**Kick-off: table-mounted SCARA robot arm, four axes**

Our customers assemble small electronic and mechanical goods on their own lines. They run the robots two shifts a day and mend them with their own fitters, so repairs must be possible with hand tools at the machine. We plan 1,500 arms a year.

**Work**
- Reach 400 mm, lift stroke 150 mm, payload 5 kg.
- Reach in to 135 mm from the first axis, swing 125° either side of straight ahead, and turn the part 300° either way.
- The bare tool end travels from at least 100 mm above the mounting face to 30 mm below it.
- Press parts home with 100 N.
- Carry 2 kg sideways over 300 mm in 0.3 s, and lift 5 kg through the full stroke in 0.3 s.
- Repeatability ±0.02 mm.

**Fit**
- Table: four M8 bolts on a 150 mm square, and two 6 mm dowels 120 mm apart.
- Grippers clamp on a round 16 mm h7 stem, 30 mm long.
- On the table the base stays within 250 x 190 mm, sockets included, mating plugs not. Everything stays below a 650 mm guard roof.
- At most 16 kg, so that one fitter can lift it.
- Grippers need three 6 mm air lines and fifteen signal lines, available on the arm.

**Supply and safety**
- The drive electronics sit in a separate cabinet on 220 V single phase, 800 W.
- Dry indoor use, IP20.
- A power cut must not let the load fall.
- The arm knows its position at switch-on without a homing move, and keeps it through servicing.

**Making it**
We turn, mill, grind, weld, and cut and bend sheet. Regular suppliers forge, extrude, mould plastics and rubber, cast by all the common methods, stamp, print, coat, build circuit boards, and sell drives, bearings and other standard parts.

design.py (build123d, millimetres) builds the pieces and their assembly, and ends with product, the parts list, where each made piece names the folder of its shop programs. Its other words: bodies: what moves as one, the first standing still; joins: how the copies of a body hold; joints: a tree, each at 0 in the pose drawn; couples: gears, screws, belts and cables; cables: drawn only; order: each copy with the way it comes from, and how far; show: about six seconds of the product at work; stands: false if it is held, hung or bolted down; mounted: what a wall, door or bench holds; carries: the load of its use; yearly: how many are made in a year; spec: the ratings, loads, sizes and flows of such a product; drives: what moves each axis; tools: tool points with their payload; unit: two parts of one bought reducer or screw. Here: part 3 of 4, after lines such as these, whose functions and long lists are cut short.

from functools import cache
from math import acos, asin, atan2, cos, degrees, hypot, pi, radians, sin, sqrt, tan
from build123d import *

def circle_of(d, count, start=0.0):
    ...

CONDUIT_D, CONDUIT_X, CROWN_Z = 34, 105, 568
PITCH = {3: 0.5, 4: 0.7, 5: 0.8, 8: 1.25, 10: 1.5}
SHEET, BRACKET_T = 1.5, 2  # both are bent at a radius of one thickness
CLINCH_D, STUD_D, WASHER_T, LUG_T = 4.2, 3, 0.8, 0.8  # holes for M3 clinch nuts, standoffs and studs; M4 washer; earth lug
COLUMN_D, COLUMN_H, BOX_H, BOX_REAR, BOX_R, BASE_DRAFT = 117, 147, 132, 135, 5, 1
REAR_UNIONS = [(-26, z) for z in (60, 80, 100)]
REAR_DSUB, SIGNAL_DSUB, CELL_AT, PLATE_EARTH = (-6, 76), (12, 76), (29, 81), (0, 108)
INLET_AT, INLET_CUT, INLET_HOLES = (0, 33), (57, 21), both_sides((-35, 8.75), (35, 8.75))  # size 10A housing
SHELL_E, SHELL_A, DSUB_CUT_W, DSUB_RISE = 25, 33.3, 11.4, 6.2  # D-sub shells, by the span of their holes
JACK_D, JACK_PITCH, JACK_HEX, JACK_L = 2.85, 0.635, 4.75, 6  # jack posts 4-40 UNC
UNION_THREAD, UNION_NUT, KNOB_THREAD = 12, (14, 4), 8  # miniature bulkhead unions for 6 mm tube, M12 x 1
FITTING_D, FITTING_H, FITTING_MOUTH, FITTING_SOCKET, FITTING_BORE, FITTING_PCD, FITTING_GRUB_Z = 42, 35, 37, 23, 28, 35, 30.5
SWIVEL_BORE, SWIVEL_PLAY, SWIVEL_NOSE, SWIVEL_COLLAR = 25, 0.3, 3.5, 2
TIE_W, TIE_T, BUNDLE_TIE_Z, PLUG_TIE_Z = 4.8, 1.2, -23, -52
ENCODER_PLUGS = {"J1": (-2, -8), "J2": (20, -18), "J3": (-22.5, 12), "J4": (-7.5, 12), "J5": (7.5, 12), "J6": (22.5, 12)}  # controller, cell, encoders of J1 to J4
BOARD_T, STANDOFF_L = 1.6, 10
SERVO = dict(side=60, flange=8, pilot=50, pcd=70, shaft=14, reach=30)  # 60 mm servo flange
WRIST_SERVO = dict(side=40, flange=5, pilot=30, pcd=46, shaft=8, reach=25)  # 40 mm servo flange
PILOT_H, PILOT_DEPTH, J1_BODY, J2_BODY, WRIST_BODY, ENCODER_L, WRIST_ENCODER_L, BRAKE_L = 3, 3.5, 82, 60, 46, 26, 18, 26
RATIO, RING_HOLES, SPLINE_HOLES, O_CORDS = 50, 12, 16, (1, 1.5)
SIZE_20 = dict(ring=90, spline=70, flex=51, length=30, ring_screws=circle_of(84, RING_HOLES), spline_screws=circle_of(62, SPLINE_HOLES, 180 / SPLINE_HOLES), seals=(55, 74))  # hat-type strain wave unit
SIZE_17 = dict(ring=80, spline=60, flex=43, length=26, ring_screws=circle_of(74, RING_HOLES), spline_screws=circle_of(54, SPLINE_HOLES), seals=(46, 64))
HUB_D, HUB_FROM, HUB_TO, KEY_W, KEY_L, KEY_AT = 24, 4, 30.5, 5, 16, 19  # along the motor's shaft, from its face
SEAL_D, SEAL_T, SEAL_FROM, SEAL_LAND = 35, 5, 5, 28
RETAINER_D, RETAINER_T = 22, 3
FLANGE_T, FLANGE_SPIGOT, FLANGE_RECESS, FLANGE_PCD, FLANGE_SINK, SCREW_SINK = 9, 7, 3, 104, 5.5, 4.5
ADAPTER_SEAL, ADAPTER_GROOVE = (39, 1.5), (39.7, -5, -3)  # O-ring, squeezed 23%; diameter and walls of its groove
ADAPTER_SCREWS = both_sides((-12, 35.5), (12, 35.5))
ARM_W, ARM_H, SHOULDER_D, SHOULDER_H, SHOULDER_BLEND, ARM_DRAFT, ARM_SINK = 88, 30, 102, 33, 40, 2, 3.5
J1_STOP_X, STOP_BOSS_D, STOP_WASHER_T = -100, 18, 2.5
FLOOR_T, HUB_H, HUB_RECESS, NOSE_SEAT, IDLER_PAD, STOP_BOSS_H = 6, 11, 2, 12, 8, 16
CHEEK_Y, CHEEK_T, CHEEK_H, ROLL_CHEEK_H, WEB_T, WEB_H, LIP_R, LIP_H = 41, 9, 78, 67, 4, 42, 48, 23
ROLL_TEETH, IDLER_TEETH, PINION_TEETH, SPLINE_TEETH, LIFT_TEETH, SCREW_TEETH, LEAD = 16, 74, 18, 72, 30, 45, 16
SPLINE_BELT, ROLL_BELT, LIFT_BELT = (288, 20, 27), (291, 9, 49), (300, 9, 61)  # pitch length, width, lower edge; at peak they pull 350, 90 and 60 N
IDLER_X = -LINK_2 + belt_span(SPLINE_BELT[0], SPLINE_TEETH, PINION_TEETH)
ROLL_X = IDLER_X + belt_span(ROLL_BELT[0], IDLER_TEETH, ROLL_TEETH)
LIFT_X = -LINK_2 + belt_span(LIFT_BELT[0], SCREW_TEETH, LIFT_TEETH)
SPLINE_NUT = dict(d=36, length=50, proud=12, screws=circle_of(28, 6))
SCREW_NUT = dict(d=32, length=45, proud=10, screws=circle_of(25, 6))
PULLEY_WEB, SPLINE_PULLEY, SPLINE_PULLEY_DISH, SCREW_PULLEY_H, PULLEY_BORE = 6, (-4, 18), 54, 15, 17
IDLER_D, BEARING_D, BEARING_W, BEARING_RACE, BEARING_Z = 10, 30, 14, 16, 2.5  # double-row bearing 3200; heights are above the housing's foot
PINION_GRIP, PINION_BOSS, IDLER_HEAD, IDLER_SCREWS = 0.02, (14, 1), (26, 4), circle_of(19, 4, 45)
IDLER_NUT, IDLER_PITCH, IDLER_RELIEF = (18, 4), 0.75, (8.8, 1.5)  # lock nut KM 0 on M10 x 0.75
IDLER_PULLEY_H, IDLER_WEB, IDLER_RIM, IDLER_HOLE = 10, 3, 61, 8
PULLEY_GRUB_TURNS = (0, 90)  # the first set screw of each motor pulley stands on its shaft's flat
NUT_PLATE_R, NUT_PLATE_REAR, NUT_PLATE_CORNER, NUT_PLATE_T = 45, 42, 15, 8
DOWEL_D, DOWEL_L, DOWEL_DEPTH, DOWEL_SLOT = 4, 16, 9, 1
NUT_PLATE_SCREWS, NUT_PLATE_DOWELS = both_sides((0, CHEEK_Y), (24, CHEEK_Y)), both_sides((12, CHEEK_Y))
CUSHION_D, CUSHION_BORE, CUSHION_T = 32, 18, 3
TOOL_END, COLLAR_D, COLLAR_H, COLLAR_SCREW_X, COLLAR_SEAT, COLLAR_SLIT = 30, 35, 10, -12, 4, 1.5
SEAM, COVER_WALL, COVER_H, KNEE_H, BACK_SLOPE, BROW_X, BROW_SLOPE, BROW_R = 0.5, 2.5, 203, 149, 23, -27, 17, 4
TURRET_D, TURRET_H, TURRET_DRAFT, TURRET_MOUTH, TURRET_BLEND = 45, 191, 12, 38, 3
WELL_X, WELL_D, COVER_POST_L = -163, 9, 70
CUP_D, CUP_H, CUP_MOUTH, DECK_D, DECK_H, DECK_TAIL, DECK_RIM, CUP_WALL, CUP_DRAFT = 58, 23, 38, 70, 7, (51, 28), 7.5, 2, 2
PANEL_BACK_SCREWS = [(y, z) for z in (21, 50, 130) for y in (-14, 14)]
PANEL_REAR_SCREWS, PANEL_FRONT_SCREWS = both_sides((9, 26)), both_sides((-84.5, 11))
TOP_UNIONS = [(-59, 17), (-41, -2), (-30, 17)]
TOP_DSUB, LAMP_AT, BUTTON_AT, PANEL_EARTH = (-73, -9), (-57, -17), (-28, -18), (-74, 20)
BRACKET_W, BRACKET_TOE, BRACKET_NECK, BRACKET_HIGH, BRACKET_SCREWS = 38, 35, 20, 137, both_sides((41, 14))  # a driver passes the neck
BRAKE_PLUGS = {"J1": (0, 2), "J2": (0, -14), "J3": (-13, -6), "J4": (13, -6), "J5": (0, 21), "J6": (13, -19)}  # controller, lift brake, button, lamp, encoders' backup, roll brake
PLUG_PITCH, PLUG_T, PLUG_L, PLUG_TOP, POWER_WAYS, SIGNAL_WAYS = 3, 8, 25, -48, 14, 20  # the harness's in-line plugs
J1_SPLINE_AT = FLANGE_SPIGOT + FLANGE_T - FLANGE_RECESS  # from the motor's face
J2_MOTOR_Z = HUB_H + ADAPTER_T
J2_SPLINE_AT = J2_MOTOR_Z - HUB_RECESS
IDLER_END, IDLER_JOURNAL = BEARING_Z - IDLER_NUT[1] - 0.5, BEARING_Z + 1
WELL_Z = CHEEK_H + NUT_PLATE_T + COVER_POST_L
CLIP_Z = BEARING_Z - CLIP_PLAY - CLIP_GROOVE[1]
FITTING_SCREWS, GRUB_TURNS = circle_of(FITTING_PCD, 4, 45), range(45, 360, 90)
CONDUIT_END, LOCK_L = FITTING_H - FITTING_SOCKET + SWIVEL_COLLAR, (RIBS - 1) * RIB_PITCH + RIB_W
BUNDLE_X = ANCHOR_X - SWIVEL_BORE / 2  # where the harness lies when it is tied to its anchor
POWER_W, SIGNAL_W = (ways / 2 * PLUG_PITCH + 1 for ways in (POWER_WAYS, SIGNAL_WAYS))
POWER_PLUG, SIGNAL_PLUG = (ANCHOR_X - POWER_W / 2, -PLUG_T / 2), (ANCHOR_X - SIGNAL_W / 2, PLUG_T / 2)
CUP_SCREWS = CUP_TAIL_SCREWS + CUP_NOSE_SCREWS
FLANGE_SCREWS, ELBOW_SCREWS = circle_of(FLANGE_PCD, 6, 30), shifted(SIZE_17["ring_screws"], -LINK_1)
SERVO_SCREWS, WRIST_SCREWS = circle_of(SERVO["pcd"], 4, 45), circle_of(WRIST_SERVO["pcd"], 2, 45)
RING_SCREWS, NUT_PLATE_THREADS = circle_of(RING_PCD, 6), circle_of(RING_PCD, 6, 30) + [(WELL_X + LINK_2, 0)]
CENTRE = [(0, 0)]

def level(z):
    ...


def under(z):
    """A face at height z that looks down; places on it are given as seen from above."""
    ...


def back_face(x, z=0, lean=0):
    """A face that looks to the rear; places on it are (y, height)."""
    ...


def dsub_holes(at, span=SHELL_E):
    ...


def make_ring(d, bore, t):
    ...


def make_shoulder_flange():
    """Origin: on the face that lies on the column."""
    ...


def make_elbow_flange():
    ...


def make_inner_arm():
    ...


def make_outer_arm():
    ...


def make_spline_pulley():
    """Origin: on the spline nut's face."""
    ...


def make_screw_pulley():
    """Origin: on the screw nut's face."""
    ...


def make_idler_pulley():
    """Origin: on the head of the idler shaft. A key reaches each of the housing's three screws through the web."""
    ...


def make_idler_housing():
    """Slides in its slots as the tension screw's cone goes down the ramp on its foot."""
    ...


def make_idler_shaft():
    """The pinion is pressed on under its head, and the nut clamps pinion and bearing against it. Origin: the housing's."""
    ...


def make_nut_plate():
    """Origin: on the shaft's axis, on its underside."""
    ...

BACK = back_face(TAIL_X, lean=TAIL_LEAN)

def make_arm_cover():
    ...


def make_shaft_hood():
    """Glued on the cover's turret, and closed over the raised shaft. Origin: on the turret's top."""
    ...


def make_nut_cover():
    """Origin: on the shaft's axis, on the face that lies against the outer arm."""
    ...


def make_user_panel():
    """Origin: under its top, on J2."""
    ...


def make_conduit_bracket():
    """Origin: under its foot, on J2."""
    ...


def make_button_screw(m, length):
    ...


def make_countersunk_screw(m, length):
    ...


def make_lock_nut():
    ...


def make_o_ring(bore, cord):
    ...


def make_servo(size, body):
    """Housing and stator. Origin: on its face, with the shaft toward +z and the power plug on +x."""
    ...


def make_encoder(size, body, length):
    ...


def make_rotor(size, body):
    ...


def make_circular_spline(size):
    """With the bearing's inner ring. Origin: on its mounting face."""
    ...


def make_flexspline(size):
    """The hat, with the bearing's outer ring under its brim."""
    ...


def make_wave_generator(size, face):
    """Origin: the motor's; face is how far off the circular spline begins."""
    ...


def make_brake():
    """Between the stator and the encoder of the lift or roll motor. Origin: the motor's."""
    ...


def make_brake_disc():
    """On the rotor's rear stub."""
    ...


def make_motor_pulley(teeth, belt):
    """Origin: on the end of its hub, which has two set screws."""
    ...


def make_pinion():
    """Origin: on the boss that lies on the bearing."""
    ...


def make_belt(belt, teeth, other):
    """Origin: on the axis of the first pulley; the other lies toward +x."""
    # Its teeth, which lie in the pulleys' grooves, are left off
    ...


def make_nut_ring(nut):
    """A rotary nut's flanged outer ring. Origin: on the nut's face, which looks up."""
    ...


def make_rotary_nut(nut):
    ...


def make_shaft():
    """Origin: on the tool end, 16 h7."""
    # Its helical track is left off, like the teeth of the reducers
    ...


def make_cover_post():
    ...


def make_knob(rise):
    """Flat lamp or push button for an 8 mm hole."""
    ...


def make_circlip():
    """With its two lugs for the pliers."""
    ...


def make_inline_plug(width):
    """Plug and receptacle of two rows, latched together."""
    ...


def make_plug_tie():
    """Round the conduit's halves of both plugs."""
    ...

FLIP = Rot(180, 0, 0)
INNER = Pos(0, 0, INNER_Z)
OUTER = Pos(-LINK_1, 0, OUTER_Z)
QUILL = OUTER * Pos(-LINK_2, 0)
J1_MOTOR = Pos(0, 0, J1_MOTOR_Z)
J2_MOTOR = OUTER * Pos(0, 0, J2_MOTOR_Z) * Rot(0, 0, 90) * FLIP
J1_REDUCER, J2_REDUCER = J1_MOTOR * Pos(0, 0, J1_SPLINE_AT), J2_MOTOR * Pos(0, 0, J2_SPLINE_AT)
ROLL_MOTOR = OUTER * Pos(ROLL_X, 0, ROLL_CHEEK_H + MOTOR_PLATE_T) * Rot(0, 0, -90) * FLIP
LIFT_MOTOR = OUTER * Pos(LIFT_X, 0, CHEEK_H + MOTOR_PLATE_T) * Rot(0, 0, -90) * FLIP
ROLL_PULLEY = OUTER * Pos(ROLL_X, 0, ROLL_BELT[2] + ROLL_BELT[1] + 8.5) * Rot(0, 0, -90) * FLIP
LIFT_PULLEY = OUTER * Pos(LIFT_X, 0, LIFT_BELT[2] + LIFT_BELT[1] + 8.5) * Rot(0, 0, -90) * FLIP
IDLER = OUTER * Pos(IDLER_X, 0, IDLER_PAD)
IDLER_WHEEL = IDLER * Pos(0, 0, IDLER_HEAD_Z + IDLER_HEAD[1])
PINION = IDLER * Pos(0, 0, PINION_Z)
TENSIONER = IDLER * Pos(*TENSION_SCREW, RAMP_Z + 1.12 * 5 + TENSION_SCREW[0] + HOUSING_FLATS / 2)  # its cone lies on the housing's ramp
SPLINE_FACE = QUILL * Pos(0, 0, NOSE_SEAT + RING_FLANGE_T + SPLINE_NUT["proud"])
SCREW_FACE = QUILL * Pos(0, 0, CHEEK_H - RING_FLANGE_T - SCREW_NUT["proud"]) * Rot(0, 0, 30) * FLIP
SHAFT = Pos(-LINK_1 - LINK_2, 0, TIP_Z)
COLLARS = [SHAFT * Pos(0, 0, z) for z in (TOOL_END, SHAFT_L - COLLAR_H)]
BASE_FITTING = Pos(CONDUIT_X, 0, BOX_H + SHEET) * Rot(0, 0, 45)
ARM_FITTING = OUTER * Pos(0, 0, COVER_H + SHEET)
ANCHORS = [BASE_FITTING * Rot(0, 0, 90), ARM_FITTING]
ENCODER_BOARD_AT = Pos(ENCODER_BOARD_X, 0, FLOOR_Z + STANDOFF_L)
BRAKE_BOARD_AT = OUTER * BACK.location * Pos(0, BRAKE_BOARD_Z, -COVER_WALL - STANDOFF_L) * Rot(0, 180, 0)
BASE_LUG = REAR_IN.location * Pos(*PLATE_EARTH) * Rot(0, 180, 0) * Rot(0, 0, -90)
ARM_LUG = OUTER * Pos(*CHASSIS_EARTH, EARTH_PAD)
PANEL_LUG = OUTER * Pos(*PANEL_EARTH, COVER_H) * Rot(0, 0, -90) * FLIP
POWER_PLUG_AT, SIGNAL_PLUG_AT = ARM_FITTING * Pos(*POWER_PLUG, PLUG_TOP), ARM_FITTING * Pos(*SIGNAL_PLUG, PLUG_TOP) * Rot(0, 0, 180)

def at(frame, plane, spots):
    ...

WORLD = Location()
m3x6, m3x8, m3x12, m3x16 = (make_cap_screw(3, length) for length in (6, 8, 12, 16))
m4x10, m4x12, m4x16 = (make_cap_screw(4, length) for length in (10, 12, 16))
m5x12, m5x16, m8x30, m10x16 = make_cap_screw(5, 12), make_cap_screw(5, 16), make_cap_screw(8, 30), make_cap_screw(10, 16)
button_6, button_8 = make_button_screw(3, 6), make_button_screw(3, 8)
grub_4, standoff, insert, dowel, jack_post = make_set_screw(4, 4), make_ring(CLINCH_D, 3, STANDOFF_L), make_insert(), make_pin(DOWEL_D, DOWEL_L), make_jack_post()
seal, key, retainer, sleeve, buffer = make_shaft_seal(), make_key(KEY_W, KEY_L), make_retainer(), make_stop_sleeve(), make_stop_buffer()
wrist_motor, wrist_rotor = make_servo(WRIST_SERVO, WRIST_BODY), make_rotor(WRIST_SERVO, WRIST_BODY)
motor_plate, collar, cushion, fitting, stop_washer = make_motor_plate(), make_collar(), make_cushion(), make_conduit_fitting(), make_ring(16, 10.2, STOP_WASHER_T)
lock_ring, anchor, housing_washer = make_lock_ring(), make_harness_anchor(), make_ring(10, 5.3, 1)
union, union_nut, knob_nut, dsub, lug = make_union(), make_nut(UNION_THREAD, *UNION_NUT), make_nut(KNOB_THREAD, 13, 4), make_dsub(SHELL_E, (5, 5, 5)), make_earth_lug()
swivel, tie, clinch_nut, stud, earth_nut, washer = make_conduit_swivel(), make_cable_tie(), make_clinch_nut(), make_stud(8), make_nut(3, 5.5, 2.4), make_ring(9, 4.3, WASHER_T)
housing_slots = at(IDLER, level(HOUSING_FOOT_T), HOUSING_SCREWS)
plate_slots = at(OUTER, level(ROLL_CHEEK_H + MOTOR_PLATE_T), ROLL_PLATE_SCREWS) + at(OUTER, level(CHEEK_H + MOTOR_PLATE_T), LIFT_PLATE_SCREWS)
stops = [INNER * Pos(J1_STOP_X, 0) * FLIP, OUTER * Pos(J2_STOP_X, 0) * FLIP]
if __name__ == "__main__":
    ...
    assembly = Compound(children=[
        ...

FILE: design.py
        *[place * Pos(0, 0, -SHEET) * stud for place in (BASE_LUG, PANEL_LUG)],  # Earth stud
        *[place * Pos(0, 0, LUG_T) * earth_nut for place in (BASE_LUG, PANEL_LUG)],  # Earth nut with thread lock
        *[place * fitting for place in (BASE_FITTING, ARM_FITTING)],  # Conduit fitting
        *[place * anchor for place in ANCHORS],  # Harness anchor
        *[frame * Pos(x, y, -2 * SHEET if x > 0 else -SHEET) * FLIP * m3x8 for frame in ANCHORS for x, y in FITTING_SCREWS],  # Fitting screw
        *[frame * Rot(0, 0, turn) * back_face(CONDUIT_D / 2 + 4.1, FITTING_GRUB_Z).location * grub_4 for frame in (BASE_FITTING, ARM_FITTING) for turn in GRUB_TURNS],  # Swivel set screw with thread lock
        *[place * swivel for place in (BASE_FITTING, ARM_FITTING)],  # Conduit swivel
        *[place * Pos(0, 0, CONDUIT_END) * lock_ring for place in (BASE_FITTING, ARM_FITTING)],  # Conduit lock ring
        *[place * tie for place in ANCHORS],  # Cable tie

        Pos(0, 0, COLUMN_H) * make_shoulder_flange(),  # Shoulder flange-1
        *[place * m5x12 for place in at(WORLD, level(COLUMN_H + FLANGE_T - FLANGE_SINK), FLANGE_SCREWS)],  # Flange screw
        J1_MOTOR * make_servo(SERVO, J1_BODY),  # Shoulder motor-1
        J1_MOTOR * make_rotor(SERVO, J1_BODY),  # Shoulder rotor-1
        J1_MOTOR * make_encoder(SERVO, J1_BODY, ENCODER_L),  # Shoulder encoder-1
        J1_REDUCER * make_circular_spline(SIZE_20),  # Shoulder circular spline-1
        J1_REDUCER * make_flexspline(SIZE_20),  # Shoulder flexspline-1
        J1_MOTOR * make_wave_generator(SIZE_20, J1_SPLINE_AT),  # Shoulder wave generator-1
        J1_REDUCER * Pos(0, 0, 0.375 * O_CORDS[0]) * make_o_ring(SIZE_20["seals"][0], O_CORDS[0]),  # Shoulder inner O-ring-1
        J1_REDUCER * Pos(0, 0, SIZE_20["length"] - 0.375 * O_CORDS[1]) * make_o_ring(SIZE_20["seals"][1], O_CORDS[1]),  # Shoulder outer O-ring-1
        *[place * m3x16 for place in at(J1_MOTOR, under(SCREW_SINK), SIZE_20["spline_screws"])],  # Shoulder spline screw
        *[place * m3x16 for place in at(INNER, level(SHOULDER_H - ARM_SINK), SIZE_20["ring_screws"])],  # Shoulder output screw
        *[place * m4x16 for frame in (J1_MOTOR, J2_MOTOR) for place in at(frame, under(-SERVO["flange"]), SERVO_SCREWS)],  # Motor screw
        *[frame * Pos(0, 0, SEAL_FROM + SEAL_T) * FLIP * seal for frame in (J1_MOTOR, J2_MOTOR)],  # Shaft seal
        *[frame * Pos(SERVO["shaft"] / 2 - 3, 0, KEY_AT) * key for frame in (J1_MOTOR, J2_MOTOR)],  # Motor key
        *[frame * Pos(0, 0, HUB_TO) * retainer for frame in (J1_MOTOR, J2_MOTOR)],  # Retaining washer
        *[frame * Pos(0, 0, HUB_TO + RETAINER_T) * m5x12 for frame in (J1_MOTOR, J2_MOTOR)],  # Retaining screw with thread lock

        INNER * make_inner_arm(),  # Inner arm-1
        *[place * stop_washer for place in stops],  # Stop washer
        *[place * Pos(0, 0, STOP_WASHER_T) * m10x16 for place in stops],  # Stop screw

        OUTER * make_outer_arm(),  # Outer arm-1
        OUTER * Pos(0, 0, HUB_H) * make_elbow_flange(),  # Elbow flange-1
        OUTER * Pos(0, 0, HUB_H + sum(ADAPTER_GROOVE[1:]) / 2) * make_o_ring(*ADAPTER_SEAL),  # Elbow flange O-ring-1
        *[place * m4x16 for place in at(OUTER, level(J2_MOTOR_Z), ADAPTER_SCREWS)],  # Elbow flange screw
        J2_MOTOR * make_servo(SERVO, J2_BODY),  # Elbow motor-1
        J2_MOTOR * make_rotor(SERVO, J2_BODY),  # Elbow rotor-1
        J2_MOTOR * make_encoder(SERVO, J2_BODY, ENCODER_L),  # Elbow encoder-1
        J2_REDUCER * make_circular_spline(SIZE_17),  # Elbow circular spline-1
        J2_REDUCER * make_flexspline(SIZE_17),  # Elbow flexspline-1
        J2_MOTOR * make_wave_generator(SIZE_17, J2_SPLINE_AT),  # Elbow wave generator-1
        J2_REDUCER * Pos(0, 0, 0.375 * O_CORDS[0]) * make_o_ring(SIZE_17["seals"][0], O_CORDS[0]),  # Elbow inner O-ring-1
        J2_REDUCER * Pos(0, 0, SIZE_17["length"] - 0.375 * O_CORDS[1]) * make_o_ring(SIZE_17["seals"][1], O_CORDS[1]),  # Elbow outer O-ring-1
        *[place * m3x12 for place in at(OUTER, level(HUB_H - SCREW_SINK), SIZE_17["spline_screws"])],  # Elbow spline screw
        *[place * m3x12 for place in at(INNER, under(ARM_SINK), ELBOW_SCREWS)],  # Elbow output screw

        SPLINE_FACE * make_nut_ring(SPLINE_NUT),  # Spline nut bearing-1
        SPLINE_FACE * make_rotary_nut(SPLINE_NUT),  # Spline nut-1
        SCREW_FACE * make_nut_ring(SCREW_NUT),  # Screw nut bearing-1
        SCREW_FACE * make_rotary_nut(SCREW_NUT),  # Screw nut-1
        SHAFT * make_shaft(),  # Shaft-1
        *[place * m4x16 for place in at(SPLINE_FACE, level(-SPLINE_NUT["proud"]), RING_SCREWS)],  # Spline bearing screw
        *[place * m4x12 for place in at(SCREW_FACE, level(-SCREW_NUT["proud"]), RING_SCREWS)],  # Screw bearing screw
        SPLINE_FACE * make_spline_pulley(),  # Spline pulley-1
        SCREW_FACE * make_screw_pulley(),  # Screw pulley-1
        *[place * m4x12 for frame, nut in ((SPLINE_FACE, SPLINE_NUT), (SCREW_FACE, SCREW_NUT)) for place in at(frame, level(PULLEY_WEB), nut["screws"])],  # Pulley screw
        *[frame * Pos(0, 0, -nut["length"] - CUSHION_T) * cushion for frame, nut in ((SPLINE_FACE, SPLINE_NUT), (SCREW_FACE, SCREW_NUT))],  # Stroke buffer
        *[place * collar for place in COLLARS],  # Stop collar
        *[place * Pos(COLLAR_SCREW_X, -COLLAR_SEAT, COLLAR_H / 2) * Rot(90, 0, 0) * m4x12 for place in COLLARS],  # Collar screw
        QUILL * Pos(0, 0, CHEEK_H) * make_nut_plate(),  # Nut plate-1
        *[place * dowel for place in at(QUILL, level(CHEEK_H - DOWEL_L / 2), NUT_PLATE_DOWELS)],  # Dowel
        *[place * m4x16 for place in at(QUILL, level(CHEEK_H + NUT_PLATE_T), NUT_PLATE_SCREWS)],  # Nut plate screw

        IDLER * make_idler_housing(),  # Idler housing-1
        *[place * housing_washer for place in housing_slots],  # Housing washer
        *[place * Pos(0, 0, 1) * m5x16 for place in housing_slots],  # Housing screw
        TENSIONER * make_countersunk_screw(5, 12),  # Tension screw with thread lock-1
        IDLER * make_idler_shaft(),  # Idler shaft-1
        IDLER * Pos(0, 0, BEARING_Z) * make_ring(BEARING_RACE, IDLER_D, BEARING_W),  # Idler bearing inner ring-1
        IDLER * Pos(0, 0, BEARING_Z) * make_ring(BEARING_D, BEARING_RACE + 0.1, BEARING_W),  # Idler bearing outer ring-1
        IDLER * Pos(0, 0, CLIP_Z + 0.05) * make_circlip(),  # Circlip-1
        IDLER * Pos(0, 0, BEARING_Z) * make_lock_nut(),  # Idler nut with thread lock-1
        PINION * make_pinion(),  # Idler pinion-1
        IDLER_WHEEL * make_idler_pulley(),  # Idler pulley-1
        *[place * m3x6 for place in at(IDLER_WHEEL, level(IDLER_WEB), IDLER_SCREWS)],  # Idler screw with thread lock
        *[place * washer for place in plate_slots],  # Slot washer
        *[OUTER * Pos(x, 0, z) * motor_plate for x, z in ((ROLL_X, ROLL_CHEEK_H), (LIFT_X, CHEEK_H))],  # Motor plate
        *[place * Pos(0, 0, WASHER_T) * m4x12 for place in plate_slots],  # Motor plate screw
        ROLL_MOTOR * wrist_motor,  # Roll motor-1
        ROLL_MOTOR * wrist_rotor,  # Roll rotor-1
        ROLL_MOTOR * make_encoder(WRIST_SERVO, WRIST_BODY + BRAKE_L, WRIST_ENCODER_L),  # Roll encoder-1
        ROLL_MOTOR * make_brake(),  # Roll brake-1
        ROLL_MOTOR * make_brake_disc(),  # Roll brake disc-1
        *[place * m4x10 for place in at(ROLL_MOTOR, under(-WRIST_SERVO["flange"]), WRIST_SCREWS)],  # Roll motor screw
        ROLL_PULLEY * make_motor_pulley(ROLL_TEETH, ROLL_BELT),  # Roll motor pulley-1
        LIFT_MOTOR * wrist_motor,  # Lift motor-1
        LIFT_MOTOR * wrist_rotor,  # Lift rotor-1
        LIFT_MOTOR * make_encoder(WRIST_SERVO, WRIST_BODY + BRAKE_L, WRIST_ENCODER_L),  # Lift encoder-1
        LIFT_MOTOR * make_brake(),  # Lift brake-1
        LIFT_MOTOR * make_brake_disc(),  # Lift brake disc-1
        *[place * m4x10 for place in at(LIFT_MOTOR, under(-WRIST_SERVO["flange"]), WRIST_SCREWS)],  # Lift motor screw
        LIFT_PULLEY * make_motor_pulley(LIFT_TEETH, LIFT_BELT),  # Lift motor pulley-1
        *[frame * Rot(0, 0, turn) * back_face(WRIST_SERVO["shaft"] / 2 + (4 if turn else 3.5), 3.5).location * grub_4 for frame in (ROLL_PULLEY, LIFT_PULLEY) for turn in PULLEY_GRUB_TURNS],  # Pulley set screw with thread lock
        QUILL * Pos(0, 0, SPLINE_BELT[2]) * make_belt(SPLINE_BELT, SPLINE_TEETH, PINION_TEETH),  # Spline belt-1
        OUTER * Pos(IDLER_X, 0, ROLL_BELT[2]) * make_belt(ROLL_BELT, IDLER_TEETH, ROLL_TEETH),  # Roll belt-1
        QUILL * Pos(0, 0, LIFT_BELT[2]) * make_belt(LIFT_BELT, SCREW_TEETH, LIFT_TEETH),  # Lift belt-1

        QUILL * FLIP * make_nut_cover(),  # Nut cover-1
        *[place * button_8 for place in at(QUILL, under(-CUP_WALL), CUP_SCREWS)],  # Nut cover screw
        OUTER * Pos(0, 0, HUB_H) * make_conduit_bracket(),  # Conduit bracket-1
        *[place * m4x12 for place in at(OUTER, level(HUB_H + BRACKET_T), BRACKET_SCREWS)],  # Bracket screw with thread lock
        OUTER * Pos(WELL_X, 0, CHEEK_H + NUT_PLATE_T) * make_cover_post(),  # Cover post-1
        OUTER * make_arm_cover(),  # Arm cover-1
        QUILL * Pos(0, 0, TURRET_H) * make_shaft_hood(),  # Shaft hood-1
        OUTER * Pos(WELL_X, 0, WELL_Z + COVER_WALL) * make_button_screw(4, 8),  # Cover screw-1
        *[place * insert for place in at(OUTER, level(COVER_H), PANEL_FRONT_SCREWS)],  # Insert
        POWER_PLUG_AT * make_inline_plug(POWER_W),  # Power plug-1
        SIGNAL_PLUG_AT * make_inline_plug(SIGNAL_W),  # Signal plug-1
        ARM_FITTING * make_plug_tie(),  # Plug tie-1
        OUTER * Pos(0, 0, COVER_H) * make_user_panel(),  # User panel-1
        *[place * button_8 for place in at(OUTER, BACK.offset(SHEET), PANEL_BACK_SCREWS) + at(ARM_FITTING, level(0), PANEL_REAR_SCREWS)],  # Panel screw
        *[place * button_6 for place in at(ARM_FITTING, level(0), PANEL_FRONT_SCREWS)],  # Panel front screw
        ARM_FITTING * Pos(*LAMP_AT) * make_knob(2),  # Servo lamp-1
        ARM_FITTING * Pos(*BUTTON_AT) * make_knob(1.6),  # Brake release button-1
        *[place * knob_nut for place in at(ARM_FITTING, under(-SHEET), [LAMP_AT, BUTTON_AT])],  # Panel nut
    ])


# ---------------------------------------------------------------- The product

def copies(name, *numbers):
    """Name-1 to Name-n, or Name-a to Name-b."""
    first, last = numbers if len(numbers) > 1 else (1, numbers[0])
    return [f"{name}-{k}" for k in range(first, last + 1)]


def point(frame, *where):
    return [round(v, 2) for v in (frame * Pos(*where or (0, 0, 0))).position]


def made(folder, material, finish, **more):
    return {"folder": folder, "material": material, "finish": finish, **more}


def bought(name, finish, material, grams, **more):
    return {"bought": name, "finish": finish, "material": material, "grams": grams, **more}


def threads(m, spots, z0, z1, pitch=None, male=False):
    return [{"male": male, "d": m, "pitch": pitch or PITCH[m], "from": [x, y, z0], "to": [x, y, z1]} for x, y in spots]


def servo_pieces(joint, name, grams, shaft_end=()):
    return {f"{joint} motor": bought(name, "blackened steel", "aluminium", grams[0]),
            f"{joint} rotor": bought(name, "steel", "steel", grams[1], threads=list(shaft_end)),
            f"{joint} encoder": bought(name, "black plastic", "PA6-GF30", grams[2])}


def reducer_pieces(joint, name, size, grams):
    return {f"{joint} circular spline": bought(name, "steel", "steel", grams[0], threads=threads(3, size["spline_screws"], 0, 9.5)),
            f"{joint} flexspline": bought(name, "polished steel", "steel", grams[1], threads=threads(3, size["ring_screws"], size["length"], size["length"] - 9.5)),
            f"{joint} wave generator": bought(name, "steel", "steel", grams[2]),
            **{f"{joint} {which} O-ring": {"bought": f"ORING {bore}x{cord}", "material": "rubber NBR"} for which, bore, cord in zip(("inner", "outer"), size["seals"], O_CORDS)}}


def pulley_piece(teeth, width, grams):
    grubs = [{"male": False, "d": 4, "pitch": PITCH[4], "from": point(Rot(0, 0, turn), 8.9, 0, 3.5), "to": point(Rot(0, 0, turn), WRIST_SERVO["shaft"] / 2, 0, 3.5)} for turn in PULLEY_GRUB_TURNS]
    return bought(f"timing pulley 3GT, {teeth} teeth, for a {width} mm belt, bore 8, flanged", "aluminium", "aluminium", grams, threads=grubs)


def dsub_piece(name, span, grams):
    return bought(f"{name}, with 4-40 threads in its flange", "nickel", "steel", grams, threads=threads(JACK_D, dsub_holes((0, 0), span), 0, -4, JACK_PITCH))


def belt_piece(belt, grams):
    return bought(f"timing belt {belt[0]}-3GT-{belt[1]}, 3 mm pitch, {belt[1]} mm wide, glass cord", "black rubber", "rubber CR", grams)

GREY, BRIGHT, DARK = "#8b8b90 paint", "nickel", "#4b4b4e anodised aluminium"
SHAFT_END = threads(5, CENTRE, SERVO["reach"], SERVO["reach"] - 12)
WRIST_MOTOR = "AC servo motor 100 W 200 V, 0.32 N m, 6000 rpm, flange 40, with 17 bit multi-turn absolute encoder"
SCREW_SPLINE = "ball screw spline 1616, hollow shaft 16 x 350, lead 16, with rotary screw nut and rotary spline nut in angular ball bearings"
BRAKE_MOTOR = f"{WRIST_MOTOR} and spring-applied holding brake 24 V 6 W, 0.32 N m"
ROLL_BRAKE_MOTOR = f"{BRAKE_MOTOR}, for the roll axis"
IDLER_BEARING = "double-row angular contact ball bearing 3200-2Z, 10 x 30 x 14"
STANDARD = {
    "ISO4762 M3x6": ["Board screw", "Idler screw with thread lock"],
    "ISO4762 M3x8": ["Fitting screw", "Earth screw"],
    "ISO4762 M3x12": ["Elbow spline screw", "Elbow output screw"],
    "ISO4762 M3x16": ["Shoulder spline screw", "Shoulder output screw"],
    "ISO4762 M4x10": ["Roll motor screw", "Lift motor screw"],
    "ISO4762 M4x12": ["Screw bearing screw", "Pulley screw", "Motor plate screw", "Bracket screw with thread lock", "Collar screw"],
    "ISO4762 M4x16": ["Motor screw", "Elbow flange screw", "Spline bearing screw", "Nut plate screw"],
    "ISO4762 M5x12": ["Flange screw", "Retaining screw with thread lock"],
    "ISO4762 M5x16": ["Housing screw"],
    "ISO4762 M8x30": ["Post screw"],
    "ISO4762 M10x16": ["Stop screw"],
    "ISO7380 M3x6": ["Panel front screw"],
    "ISO7380 M3x8": ["Floor screw", "Plate screw", "Connector screw", "Nut cover screw", "Panel screw"],
    "ISO7380 M4x8": ["Cover screw"],
    "ISO10642 M5x12": ["Tension screw with thread lock"],
    "ISO4026 M4x4": ["Pulley set screw with thread lock", "Swivel set screw with thread lock"],
    "ISO7089 M4": ["Slot washer"],
    "ISO7089 M5": ["Housing washer"],
    "ISO4032 M3": ["Earth nut with thread lock"],
    "ISO4035 M8x0.75": ["Panel nut"],
    "ISO2338 4x16": ["Dowel"],
    "STANDOFF M3x10": ["Standoff"],
    "CLINCH M3": ["Clinch nut"],
    "STUD M3x8": ["Earth stud"],
    "INSERT M3x4": ["Insert"],
}

PLATED = ["Shoulder output screw", "Elbow output screw", "Stop screw", "Plate screw", "Connector screw", "Panel screw", "Panel front screw", "Cover screw", "Floor screw", "Earth screw", "Earth stud"]

pieces = {
    "Base": made("base", "aluminium A356", GREY),
    "Floor plate": made("floor_plate", "steel DC01", "zinc steel"),
    "Connector plate": made("connector_plate", "steel DC01", BRIGHT),
    "Stop sleeve": made("stop_sleeve", "free-cutting steel 11SMnPb30", "blackened steel"),
    "Stop buffer": made("stop_buffer", "rubber NBR", "dark grey rubber"),
    "Conduit fitting": made("conduit_fitting", "aluminium 6061-T6", "#77777b anodised aluminium"),
    "Conduit swivel": made("conduit_swivel", "acetal (POM)", "#2e2e2f plastic"),
    "Conduit lock ring": made("lock_ring", "acetal (POM)", "#2e2e2f plastic"),
    "Harness anchor": made("harness_anchor", "steel DC01", "zinc steel"),
    "Encoder board": made("encoder_board", "FR4", "green"),
    "Brake board": made("brake_board", "FR4", "green"),
    "Shoulder flange": made("shoulder_flange", "aluminium 6061-T6", DARK),
    "Elbow flange": made("elbow_flange", "aluminium 6061-T6", "anodised aluminium"),
    "Retaining washer": made("retaining_washer", "free-cutting steel 11SMnPb30", "blackened steel"),
    "Inner arm": made("inner_arm", "aluminium A356", GREY),
    "Outer arm": made("outer_arm", "aluminium A356", "#6e6e73 paint"),
    "Nut plate": made("nut_plate", "aluminium 6061-T6", "anodised aluminium"),
    "Motor plate": made("motor_plate", "mild steel S235", "zinc steel"),
    "Idler housing": made("idler_housing", "aluminium 6061-T6", "anodised aluminium"),
    "Idler shaft": made("idler_shaft", "steel C45", "steel", threads=threads(IDLER_D, CENTRE, IDLER_END, IDLER_JOURNAL - IDLER_RELIEF[1], IDLER_PITCH, male=True)),
    "Idler pulley": made("idler_pulley", "aluminium 6061-T6", "anodised aluminium"),
    "Spline pulley": made("spline_pulley", "aluminium 6061-T6", "anodised aluminium"),
    "Screw pulley": made("screw_pulley", "aluminium 6061-T6", "anodised aluminium"),
    "Stop collar": made("stop_collar", "stainless steel 303", "polished steel"),
    "Stroke buffer": made("stroke_buffer", "rubber NBR", "black rubber"),
    "Arm cover": made("arm_cover", "ABS V0", "#eeeff1 plastic"),
    "Shaft hood": made("shaft_hood", "ABS V0", "#eeeff1 plastic"),
    "Nut cover": made("nut_cover", "ABS V0", "#2a2a2c plastic"),
    "User panel": made("user_panel", "steel DC01", BRIGHT),
    "Conduit bracket": made("conduit_bracket", "steel DC01", "zinc steel"),
    **servo_pieces("Shoulder", "AC servo motor 400 W 200 V, 1.27 N m, 6000 rpm, flange 60, with 23 bit multi-turn absolute encoder", (950, 300, 70), SHAFT_END),
    **servo_pieces("Elbow", "AC servo motor 200 W 200 V, 0.64 N m, 6000 rpm, flange 60, with 23 bit multi-turn absolute encoder", (630, 200, 70), SHAFT_END),
    **servo_pieces("Lift", BRAKE_MOTOR, (330, 90, 30)),
    **servo_pieces("Roll", ROLL_BRAKE_MOTOR, (330, 90, 30)),
    **reducer_pieces("Shoulder", "strain wave reducer size 20, ratio 50, hat type with crossed roller bearing (SHG-20-50)", SIZE_20, (310, 390, 110)),
    **reducer_pieces("Elbow", "strain wave reducer size 17, ratio 50, hat type with crossed roller bearing (SHG-17-50)", SIZE_17, (200, 280, 80)),
    "Elbow flange O-ring": {"bought": f"ORING {ADAPTER_SEAL[0]}x{ADAPTER_SEAL[1]}", "material": "rubber NBR"},
    "Shaft seal": bought("radial shaft seal 24 x 35 x 5", "black rubber", "rubber NBR", 5),
    "Motor key": bought("parallel key DIN 6885 A 5 x 5 x 16", "steel", "steel", 3),
    "Idler bearing inner ring": bought(IDLER_BEARING, "steel", "bearing steel 100Cr6", 16),
    "Idler bearing outer ring": bought(IDLER_BEARING, "steel", "bearing steel 100Cr6", 35),
    "Shaft": bought(SCREW_SPLINE, "chrome", "bearing steel 100Cr6", 285),
    "Spline nut": bought(SCREW_SPLINE, "steel", "bearing steel 100Cr6", 230, threads=threads(4, SPLINE_NUT["screws"], 0, -8)),
    "Spline nut bearing": bought(SCREW_SPLINE, "steel", "bearing steel 100Cr6", 160),
    "Screw nut": bought(SCREW_SPLINE, "steel", "bearing steel 100Cr6", 190, threads=threads(4, SCREW_NUT["screws"], 0, -8)),
    "Screw nut bearing": bought(SCREW_SPLINE, "steel", "bearing steel 100Cr6", 190),
    "Lift brake": bought(BRAKE_MOTOR, "blackened steel", "steel", 135),
    "Lift brake disc": bought(BRAKE_MOTOR, "steel", "steel", 15),
    "Roll brake": bought(ROLL_BRAKE_MOTOR, "blackened steel", "steel", 135),
    "Roll brake disc": bought(ROLL_BRAKE_MOTOR, "steel", "steel", 15),
    "Idler pinion": bought(f"timing pulley 3GT, {PINION_TEETH} teeth, for a {SPLINE_BELT[1]} mm belt, steel, bore 10 H7, flanged", "blackened steel", "steel", 20),
    "Roll motor pulley": pulley_piece(ROLL_TEETH, ROLL_BELT[1], 7),
    "Lift motor pulley": pulley_piece(LIFT_TEETH, LIFT_BELT[1], 22),
    "Spline belt": belt_piece(SPLINE_BELT, 15),
    "Roll belt": belt_piece(ROLL_BELT, 6),
    "Lift belt": belt_piece(LIFT_BELT, 7),
    "Circlip": bought("circlip DIN 472 30 x 1.2", "blackened steel", "spring steel", 2, flexible=True),
    "Idler nut with thread lock": bought("lock nut DIN 981 KM 0, M10 x 0.75", "steel", "steel", 4, threads=threads(IDLER_D, CENTRE, 0, -IDLER_NUT[1], IDLER_PITCH)),
    "Toothed washer": bought("serrated lock washer DIN 6798 A 3.2", "zinc steel", "spring steel", 0.06),
    "Stop washer": bought("spring washer DIN 7980 M10", "zinc steel", "spring steel", 2),
    "Cover post": bought("hexagon spacer M4 x 70, male and female", "zinc steel", "steel", 23, threads=threads(4, CENTRE, 0, -7, male=True) + threads(4, CENTRE, COVER_POST_L, COVER_POST_L - 8)),
    "Robot connector": bought("heavy-duty connector, bulkhead housing 10A with locking lever, and a crimp insert of 15 contacts and earth, 250 V 10 A", "#c4c6c8 paint", "aluminium", 110),
    "User socket": dsub_piece("D-sub socket, shell E, 15 pins, high density", SHELL_E, 9),
    "Signal socket": dsub_piece("screened D-sub connector, shell A, 15 pins", SHELL_A, 12),
    "Jack post": bought("D-sub jack post, 4-40 UNC, male and female", "nickel", "brass", 1, threads=threads(JACK_D, CENTRE, 0, -JACK_L, JACK_PITCH, male=True)),
    "Air union": bought("miniature push-in bulkhead union for 6 mm tube, M12 x 1, 10 bar", "chrome", "brass", 12, threads=threads(UNION_THREAD, CENTRE, 0, -13, 1, male=True)),
    "Union nut": bought("bulkhead nut M12 x 1, 14 across flats", "nickel", "brass", 2, threads=threads(UNION_THREAD, CENTRE, 0, UNION_NUT[1], 1)),
    "Servo lamp": bought("panel lamp, LED 20 mA, 8 mm", "amber plastic", "brass", 4, threads=threads(KNOB_THREAD, CENTRE, 0, -11, 0.75, male=True)),
    "Brake release button": bought("flat push button, closing, 24 V 1 A, 8 mm", "chrome", "brass", 4, threads=threads(KNOB_THREAD, CENTRE, 0, -11, 0.75, male=True)),
    "Cell holder": bought("self-adhesive holder for one AA cell, with lead and plug", "black plastic", "ABS", 6),
    "Backup cell": bought("primary cell ER14505, 3.6 V, size AA", "violet plastic", "steel", 18),
    "Power plug": bought(f"in-line plug and receptacle, {POWER_WAYS} ways at 3 mm, keyed and latched, 600 V 5 A", "black plastic", "PA6-GF30", 7),
    "Signal plug": bought(f"in-line plug and receptacle, {SIGNAL_WAYS} ways at 3 mm, keyed and latched", "black plastic", "PA6-GF30", 10),
    "Cable tie": bought("cable tie 4.8 x 120", "white plastic", "PA6", 1, flexible=True),
    "Plug tie": bought("cable tie 4.8 x 160", "white plastic", "PA6", 1, flexible=True),
    "Earth lug": bought("crimp ring terminal M3", "tin", "copper", 1),
    **{name: {"bought": size, **({"finish": BRIGHT} if name in PLATED else {})} for size, names in STANDARD.items() for name in names},
}

# ---- Bodies
J1_ROTOR = ["Shoulder rotor-1", "Shoulder wave generator-1", "Motor key-1", "Retaining washer-1", "Retaining screw with thread lock-1"]
J2_ROTOR = ["Elbow rotor-1", "Elbow wave generator-1", "Motor key-2", "Retaining washer-2", "Retaining screw with thread lock-2"]
PULLEY_GRUB = "Pulley set screw with thread lock"
bodies = {
    "base": ["Base-1"],
    "inner arm": ["Inner arm-1", "Shoulder flexspline-1", "Shoulder outer O-ring-1", "Elbow flexspline-1", "Elbow outer O-ring-1", "Stop washer-1", "Stop screw-1",
                  *copies("Shoulder output screw", 12), *copies("Elbow output screw", 12)],
    "outer arm": ["Outer arm-1", "Elbow flange-1", "Elbow flange O-ring-1", "Elbow motor-1", "Elbow encoder-1", "Elbow circular spline-1", "Elbow inner O-ring-1", "Shaft seal-2", "Stop washer-2", "Stop screw-2",
                  *copies("Elbow flange screw", 4), *copies("Elbow spline screw", SPLINE_HOLES), *copies("Motor screw", 5, 8),
                  "Spline nut bearing-1", "Screw nut bearing-1", "Nut plate-1", *copies("Spline bearing screw", 6), *copies("Screw bearing screw", 6), *copies("Dowel", 2), *copies("Nut plate screw", 4),
                  "Idler housing-1", "Circlip-1", *copies("Housing screw", 2), *copies("Housing washer", 2), "Tension screw with thread lock-1", *copies("Slot washer", 8), "Idler bearing outer ring-1", "Spline belt-1", "Roll belt-1", "Lift belt-1",
                  "Roll motor-1", "Roll encoder-1", "Roll brake-1", "Lift motor-1", "Lift encoder-1", "Lift brake-1", *copies("Motor plate", 2), *copies("Motor plate screw", 8), *copies("Roll motor screw", 2), *copies("Lift motor screw", 2),
                  "Nut cover-1", *copies("Nut cover screw", 5), "Conduit bracket-1", *copies("Bracket screw with thread lock", 2), "Brake board-1", *copies("Standoff", 5, 6), *copies("Board screw", 5, 6), "Earth lug-2", "Toothed washer-1", "Earth screw-1",
                  *copies("Clinch nut", 5, 12), "Earth lug-3", "Earth stud-2", "Earth nut with thread lock-2", "Power plug-1", "Signal plug-1", "Plug tie-1", "Conduit swivel-2", "Conduit lock ring-2", "Harness anchor-2", "Cable tie-2",
                  "Cover post-1", "Arm cover-1", "Shaft hood-1", "Cover screw-1", *copies("Insert", 2), "User panel-1", *copies("Panel screw", 8), *copies("Panel front screw", 2),
                  "Conduit fitting-2", *copies("Fitting screw", 5, 8), *copies("Swivel set screw with thread lock", 5, 8), *copies("Air union", 4, 6), *copies("Union nut", 4, 6),
                  "User socket-2", *copies("Jack post", 5, 6), "Servo lamp-1", "Brake release button-1", *copies("Panel nut", 2)],
    "spline nut": ["Spline nut-1", "Spline pulley-1", *copies("Pulley screw", 6), "Stroke buffer-1"],
    "shaft": ["Shaft-1", *copies("Stop collar", 2), *copies("Collar screw", 2)],
    "screw nut": ["Screw nut-1", "Screw pulley-1", *copies("Pulley screw", 7, 12), "Stroke buffer-2"],
    "idler": ["Idler shaft-1", "Idler pinion-1", "Idler pulley-1", "Idler nut with thread lock-1", "Idler bearing inner ring-1", *copies("Idler screw with thread lock", 4)],
    "shoulder rotor": J1_ROTOR,
    "elbow rotor": J2_ROTOR,
    "roll rotor": ["Roll rotor-1", "Roll brake disc-1", "Roll motor pulley-1", *copies(PULLEY_GRUB, 2)],
    "lift rotor": ["Lift rotor-1", "Lift brake disc-1", "Lift motor pulley-1", *copies(PULLEY_GRUB, 3, 4)],
}


def hinge(name, on, moves, frame, swing=None):
    return {"name": name, "type": "hinge", "on": on, "moves": moves, "at": point(frame), "axis": [0, 0, 1], **({"range": [-swing, swing]} if swing else {})}


# ---- Harness. The controller's cabinet holds the drives, the supplies, their fuses and the stop circuit, which cuts the drives and opens the brakes' relay.
# 200 V three-phase from four drives, with earth: J1 2.8 A (8.4 peak), J2 1.6 A (4.8), J3 and J4 1.1 A (3.3); a screened cable 4 x 0.5 mm2 from the robot connector to each motor's plug.
#   The robot connector (12 phases and earth) and the power plug (3 x 4 and two earths) carry nothing else; the screens lie on earth.
# 5 V 0.6 A and four RS-485 pairs: signal socket to the encoder board, and from there one screened cable to each encoder; the screens run through to the socket's shell.
# 3.6 V 0.4 mA from the backup cell: through the encoder board to the four encoders. It has one way in the signal plug, past which it is spliced to the three encoders and
#   to 0.94 F on the brake board. That keeps the turn counts for 25 minutes while the cell is changed, and for 35 while the plug is parted.
#   For longer, a service plug with a cell of its own goes on the arm's half of the signal plug.
# 24 V 0.6 A with the brake and lamp outputs: signal socket and signal plug to the brake board, and from there to both brakes, their common release button and the lamp.
#   Each of the board's leads fits its own header only, but for those of the two brakes, which carry the same: brakes XH 2, button PH 2, lamp ZH 2, backup PH 3, controller PH 4.
# Earth: robot connector to the studs of connector plate and user panel, and to a bare, milled pad on the outer arm; the connector plate lies on the base's bare, milled back.
# 15 user lines run from socket to socket, and three air tubes from union to union.
# The harness parts at the power plug, the signal plug and the push-on tabs of lamp and button, so that panel and conduit come off as one and free the cover.
# Both plugs, the lamp and the button come up with the panel; the leads under them have 100 mm of slack for that, and are drawn short
# The leads in the base lie in loops, so that the connector plate draws out to free the cell, and the floor plate comes down, with all of them plugged in.
RISE, FALL, FORE, AFT = [0, 0, 1], [0, 0, -1], [-1, 0, 0], [1, 0, 0]
LEAD_BEND = 3  # radius of a detour's bends, in diameters of its lead or tube
TUBE_TURN_Z = 160  # in the arm the air tubes run across at this height, from their tie to their unions
TUBE_CORNER = (-28, 26)  # by way of this the first of them passes the roll motor's encoder
# The conduit hangs free between its swivels; its crown is drawn as going with the inner arm
# Its corrugations, which the lock rings grip, are drawn smooth
CONDUIT = [("base", CONDUIT_X - 6, 355, 3), ("inner arm", 64, 467, 34), ("inner arm", -70, CROWN_Z - CONDUIT_D / 2, 90), ("inner arm", -175, 491, 146)]  # x, height, degrees off upright


def in_base(x, y, z, way):
    return ["base", [x, y, z], way]


def in_arm(x, y, z, way):
    return ["outer arm", point(OUTER, x, y, z), way]


def arch(x=0, y=0, ends=(FITTING_H, CONDUIT_END)):
    """Through the conduit, from deep in one fitting to deep in the other, where it lies at (x, y)."""
    bends = [[body, [cx - x * cos(radians(turn)), y, z - x * sin(radians(turn))], [-sin(radians(turn)), 0, cos(radians(turn))]] for body, cx, z, turn in CONDUIT]
    return [*[in_base(CONDUIT_X - x, y, BOX_H + SHEET + z, RISE) for z in ends[::-1]], *bends, *[in_arm(x, y, PANEL_IN + z, FALL) for z in ends]]


def lane(turn, r=9.3):
    """From the cable tie in the base, through the conduit, to the tie in the arm; turn is its place round the bundle."""
    (x, y), = circle_of(2 * r, 1, turn)
    tied_x, tied_y, tied_z = point(ANCHORS[0], BUNDLE_X, 0, BUNDLE_TIE_Z - TIE_W / 2)
    return [in_base(tied_x - x, tied_y + y, tied_z, RISE), *arch(x, y, (FITTING_H, -SWIVEL_NOSE)), in_arm(x + BUNDLE_X, y, TIE_OUT, FALL)]


def detour(out, back, *corners):
    """Between two points of a cable: it runs on straight for out, goes round the corners, and comes in straight over back."""
    return {"out": out, "back": back, "corners": corners}


def bend_points(r, start, end, out, back, corners):
    """Beginning, middle and end of each bend of a detour."""
    first, last = Vector(*start[1]), Vector(*end[1])
    line = [first, first + Vector(*start[2]) * out, *[Vector(*c) for c in corners], last - Vector(*end[2]) * back, last]
    points = []
    for before, corner, after in zip(line, line[1:], line[2:]):
        a, b = (corner - before).normalized(), (after - corner).normalized()
        half = radians(a.get_angle(b)) / 2
        points += [(corner - a * r * tan(half), a), (corner + (b - a).normalized() * r * (1 / cos(half) - 1), (a + b).normalized()), (corner + b * r * tan(half), b)]
    return [[start[0], [round(v, 2) for v in place], [round(v, 3) for v in way]] for place, way in points]


def cable(d, finish, *through):
    points = []
    for k, item in enumerate(through):
        points += bend_points(LEAD_BEND * d, through[k - 1], through[k + 1], **item) if isinstance(item, dict) else [item]
    return {"d": d, "finish": finish, "through": points}


def from_inlet(y):
    return in_base(BOX_REAR + SHEET - 9, y, INLET_AT[1], FORE)


def from_dsub(at, rise=0):
    return in_base(BOX_REAR - 9, at[0], at[1] + rise, FORE)


def on_encoder_board(x, y, way):
    return in_base(*point(ENCODER_BOARD_AT, x, y, BOARD_T + 6), way)


def on_brake_board(x, y, way):
    return ["outer arm", point(BRAKE_BOARD_AT, x, y, BOARD_T + 6), way]


def at_plug(body, frame, where, way):
    return [body, point(frame, *where), way]


def over(plug, x, way=FALL):
    return in_arm(plug[0] + x, plug[1], PANEL_IN + PLUG_TOP, way)


def below(plug, x):
    return in_arm(plug[0] + x, plug[1], PANEL_IN + PLUG_TOP - PLUG_L, FALL)


PANEL_IN, UNION_IN = COVER_H + SHEET, BOX_REAR + SHEET - 13
TIE_OUT, TOP_UNION_IN = PANEL_IN + BUNDLE_TIE_Z - TIE_W / 2, PANEL_IN - 13
WRIST_POWER, WRIST_SIGNAL, LUG_END = (25.5, -8, -34), (25.5, -8, -WRIST_BODY - BRAKE_L - 9.5), (11, 0, 1.8)
POWER, SIGNAL, CONTROL, EARTH, TUBE = "orange rubber", "green rubber", "grey rubber", "yellow rubber", "blue plastic"

cables = [
    cable(CONDUIT_D, "#2e2e2f plastic", *arch()),
    cable(5, POWER, from_inlet(-20), detour(13, 55, (84, 43, 27)), at_plug("base", J1_MOTOR, (35.5, -9, -36), RISE)),
    cable(5, POWER, from_inlet(14), in_base(98, 0, 62, RISE), *lane(310), over(POWER_PLUG, 4)),
    cable(5, POWER, below(POWER_PLUG, 4), in_arm(0, 14, 113, [-0.4, 1, -0.1]), in_arm(-9, 35.5, 92, FALL), at_plug("outer arm", J2_MOTOR, (35.5, -9, -36), FALL)),
    cable(5, POWER, from_inlet(-7), in_base(107, -5, 62, RISE), *lane(240), over(POWER_PLUG, -8)),
    cable(5, POWER, below(POWER_PLUG, -8), in_arm(-23, -22, 113, [-1, -0.8, 0]), in_arm(-45, -38, 115, FORE), in_arm(-66, -37, 115, FORE), at_plug("outer arm", LIFT_MOTOR, WRIST_POWER, FORE)),
    cable(5, POWER, from_inlet(-13), in_base(101, -7, 62, RISE), *lane(275), over(POWER_PLUG, -2)),
    cable(5, POWER, below(POWER_PLUG, -2), in_arm(-14, -19, 112, [-1, -0.5, -0.2]), at_plug("outer arm", ROLL_MOTOR, WRIST_POWER, FORE)),
    cable(5, SIGNAL, from_dsub(SIGNAL_DSUB, -6), detour(12, 69, (63, 45, 69)), on_encoder_board(*ENCODER_PLUGS["J1"], FALL)),
    cable(4, SIGNAL, on_encoder_board(*ENCODER_PLUGS["J3"], RISE), detour(41, 25, (80, 1, 36)), at_plug("base", J1_MOTOR, (35.5, 8, -J1_BODY - 16), RISE)),
    cable(4, SIGNAL, on_encoder_board(*ENCODER_PLUGS["J4"], RISE), detour(7, 17, (18, 37, 81)), *lane(345), over(SIGNAL_PLUG, 12)),
    cable(4, SIGNAL, below(SIGNAL_PLUG, 12), at_plug("outer arm", J2_MOTOR, (35.5, 8, -J2_BODY - 16), FALL)),
    cable(4, SIGNAL, on_encoder_board(*ENCODER_PLUGS["J5"], RISE), detour(8, 11, (25, -7, 81)), *lane(15), over(SIGNAL_PLUG, 6)),
    cable(4, SIGNAL, below(SIGNAL_PLUG, 6), in_arm(-14, -10, 116, [-1, -0.7, 0]), in_arm(-48, -36, 138, [-1, -0.2, 0.6]), at_plug("outer arm", LIFT_MOTOR, WRIST_SIGNAL, FORE)),
    cable(4, SIGNAL, on_encoder_board(*ENCODER_PLUGS["J6"], RISE), detour(9, 23, (69, 15, 85), (102, 40, 95)), *lane(200), over(SIGNAL_PLUG, -2)),
    cable(4, SIGNAL, below(SIGNAL_PLUG, -2), in_arm(-16, -14, 116, [-1, -1, 0.3]), at_plug("outer arm", ROLL_MOTOR, WRIST_SIGNAL, FORE)),
    cable(2, "red rubber", in_base(BOX_REAR - 12, CELL_AT[0], CELL_AT[1] - 27, FORE), detour(68, 26), on_encoder_board(*ENCODER_PLUGS["J2"], FALL)),
    cable(2, "red rubber", below(SIGNAL_PLUG, 2), in_arm(12, 16, 124, [0.7, 0.7, 0.3]), in_arm(22, 14, 143, [0, -0.4, 1]), on_brake_board(*BRAKE_PLUGS["J5"], AFT)),
    cable(4, CONTROL, from_dsub(SIGNAL_DSUB, 6), *lane(168), over(SIGNAL_PLUG, -9)),
    cable(3, CONTROL, below(SIGNAL_PLUG, -9), in_arm(8, 3, 120, AFT), on_brake_board(*BRAKE_PLUGS["J1"], AFT)),
    cable(2.5, CONTROL, on_brake_board(*BRAKE_PLUGS["J2"], FORE), in_arm(0, -36, 128, FORE), in_arm(-60, -36, 144, FORE), at_plug("outer arm", LIFT_MOTOR, (24.5, -6, -WRIST_BODY - 14), FORE)),
    cable(2.5, CONTROL, on_brake_board(*BRAKE_PLUGS["J6"], FORE), in_arm(0, -31, 122, FORE), at_plug("outer arm", ROLL_MOTOR, (24.5, -6, -WRIST_BODY - 14), FORE)),
    cable(2, CONTROL, on_brake_board(*BRAKE_PLUGS["J3"], FORE), in_arm(-14, 18, 140, [-1, 0, 0.7]), in_arm(*BUTTON_AT, PANEL_IN - 11, RISE)),
    cable(2, CONTROL, on_brake_board(*BRAKE_PLUGS["J4"], FORE), in_arm(-20, -24, 150, [-1, 0, 0.6]), in_arm(*LAMP_AT, PANEL_IN - 11, RISE)),
    cable(2.5, EARTH, from_inlet(22), in_base(114, 20, 62, RISE), in_base(*point(BASE_LUG, *LUG_END), [1, 0, 1])),
    cable(2.5, EARTH, from_inlet(-25), in_base(102, -1, 62, RISE), *lane(290, 3.5), over(POWER_PLUG, 8)),
    cable(2.5, EARTH, over(POWER_PLUG, 9, RISE), in_arm(6, -20, 170, [-1, -0.6, 0.2]), in_arm(-20, -26, 176, FORE), in_arm(-64, -2, 178, [-1, 0.6, 0.3]), at_plug("outer arm", PANEL_LUG, LUG_END, [0, 1, 1.5])),
    cable(2.5, EARTH, below(POWER_PLUG, 8), in_arm(-10, -38, 96, FALL), in_arm(-20, -38, 50, FALL), in_arm(-42, -22, 26, [-1, 0, -0.6]), at_plug("outer arm", ARM_LUG, LUG_END, FORE)),
    cable(5, CONTROL, from_dsub(REAR_DSUB), *lane(110, 2), in_arm(-20, -3, 161, FORE), in_arm(-50, -8, 170, FORE), in_arm(*TOP_DSUB, COVER_H - 9, RISE)),
    *[cable(6, TUBE, in_base(UNION_IN, *rear, FORE), way, *lane(turn), detour(TIE_OUT - TUBE_TURN_Z, TOP_UNION_IN - TUBE_TURN_Z, *([point(OUTER, *TUBE_CORNER, TUBE_TURN_Z)] if top == TOP_UNIONS[0] else [])), in_arm(*top, TOP_UNION_IN, RISE))
      for rear, top, turn, way in zip(REAR_UNIONS, TOP_UNIONS, (130, 90, 50), (detour(9, 14, (82, -1, 71)), detour(21, 47, (72, -25, 50)), detour(7, 13, (106, -27, 95), (84, -16, 74))))],
]


# ---- Order of assembly
def put(names, way, travel=40):
    return {"put": [names] if isinstance(names, str) else names, "from": way, "travel": travel}


def group(name, first, *steps):
    return {"group": name, "steps": [{"put": [first] if isinstance(first, str) else first}, *steps]}


def unit(joint, *parts):
    return [f"{joint} {part}-1" for part in parts]


def servo(joint):
    return unit(joint, "motor", "rotor", "encoder")


def reducer(joint, out):
    """Both O-rings go into the unit's grooves before it is fitted; out is the way its flexspline faces."""
    return group(f"{joint} reducer", unit(joint, "circular spline", "flexspline", "wave generator"), put(f"{joint} inner O-ring-1", [-v for v in out], 15), put(f"{joint} outer O-ring-1", out, 15))


def way_of(frame, x, y, z):
    return [round(b - a, 4) for a, b in zip((frame * Pos(0, 0, 0)).position, (frame * Pos(x, y, z)).position)]


def set_screws(name, first, frame, turns):
    return [put(f"{name}-{k}", way_of(frame * Rot(0, 0, turn), 1, 0, 0), 10) for k, turn in enumerate(turns, first)]


def pulley_screws(first, frame):
    return set_screws(PULLEY_GRUB, first, frame, PULLEY_GRUB_TURNS)


def swivel_in(k, frame):
    return [put(f"Conduit swivel-{k}", RISE, 45), put(f"Conduit lock ring-{k}", RISE, 45), *set_screws("Swivel set screw with thread lock", 4 * k - 3, frame, GRUB_TURNS)]


def looped(belt):
    return {"put": [belt], "in_place": "wound"}


def tied(tie):
    return {"put": [tie], "in_place": "tied"}


BACK_OUT, BACK_IN, LEFT, RIGHT = list(BACK.z_dir), list(-BACK.z_dir), [0, -1, 0], [0, 1, 0]
order = [
    {"put": ["Base-1"]},
    group("shoulder motor", servo("Shoulder"), put("Motor key-1", AFT, 10)),
    reducer("Shoulder", RISE),
    group("shoulder drive", "Shoulder flange-1", put("Shaft seal-1", FALL), put("@Shoulder reducer", RISE), put(copies("Shoulder spline screw", SPLINE_HOLES), FALL),
          put("@shoulder motor", FALL, 60), put(copies("Motor screw", 4), FALL, 130), put("Retaining washer-1", RISE), put("Retaining screw with thread lock-1", RISE)),
    put("@shoulder drive", RISE, 140), put(copies("Flange screw", 6), RISE, 60),
    put(copies("Stop sleeve", 2), RISE), put(copies("Post screw", 2), RISE), put(copies("Stop buffer", 2), RISE),
    group("inner arm", "Inner arm-1", put("Stop washer-1", FALL), put("Stop screw-1", FALL)),
    put("@inner arm", RISE), put(copies("Shoulder output screw", 12), RISE),

    group("elbow motor", servo("Elbow"), put("Motor key-2", RIGHT, 10)),
    group("elbow flange", "Elbow flange-1", put("Shaft seal-2", RISE), put("Elbow flange O-ring-1", FALL, 15)),
    reducer("Elbow", FALL),
    group("pinion", "Idler shaft-1", put("Idler pinion-1", FALL, 50)),
    group("idler", "Idler housing-1", put(["Idler bearing inner ring-1", "Idler bearing outer ring-1"], FALL), put("Circlip-1", FALL, 20), put("@pinion", RISE), put("Idler nut with thread lock-1", FALL, 20), looped("Spline belt-1")),
    group("screw nut", "Nut plate-1", put(["Screw nut bearing-1", "Screw nut-1"], FALL, 50), put(copies("Screw bearing screw", 6), FALL), put("Screw pulley-1", FALL), put(copies("Pulley screw", 7, 12), FALL), put("Stroke buffer-2", RISE)),
    group("roll motor", "Motor plate-1", put(servo("Roll") + unit("Roll", "brake", "brake disc"), RISE, 50), put(copies("Roll motor screw", 2), RISE, 100), put("Roll motor pulley-1", FALL), *pulley_screws(1, ROLL_PULLEY), looped("Roll belt-1")),
    group("lift motor", "Motor plate-2", put(servo("Lift") + unit("Lift", "brake", "brake disc"), RISE, 50), put(copies("Lift motor screw", 2), RISE, 100), put("Lift motor pulley-1", FALL), *pulley_screws(3, LIFT_PULLEY), looped("Lift belt-1")),
    group("bracket", "Conduit bracket-1", put(copies("Standoff", 5, 6), BACK_OUT, 15), put(copies("Clinch nut", 5, 10), BACK_IN, 10), put(copies("Clinch nut", 11, 12), FALL, 10)),
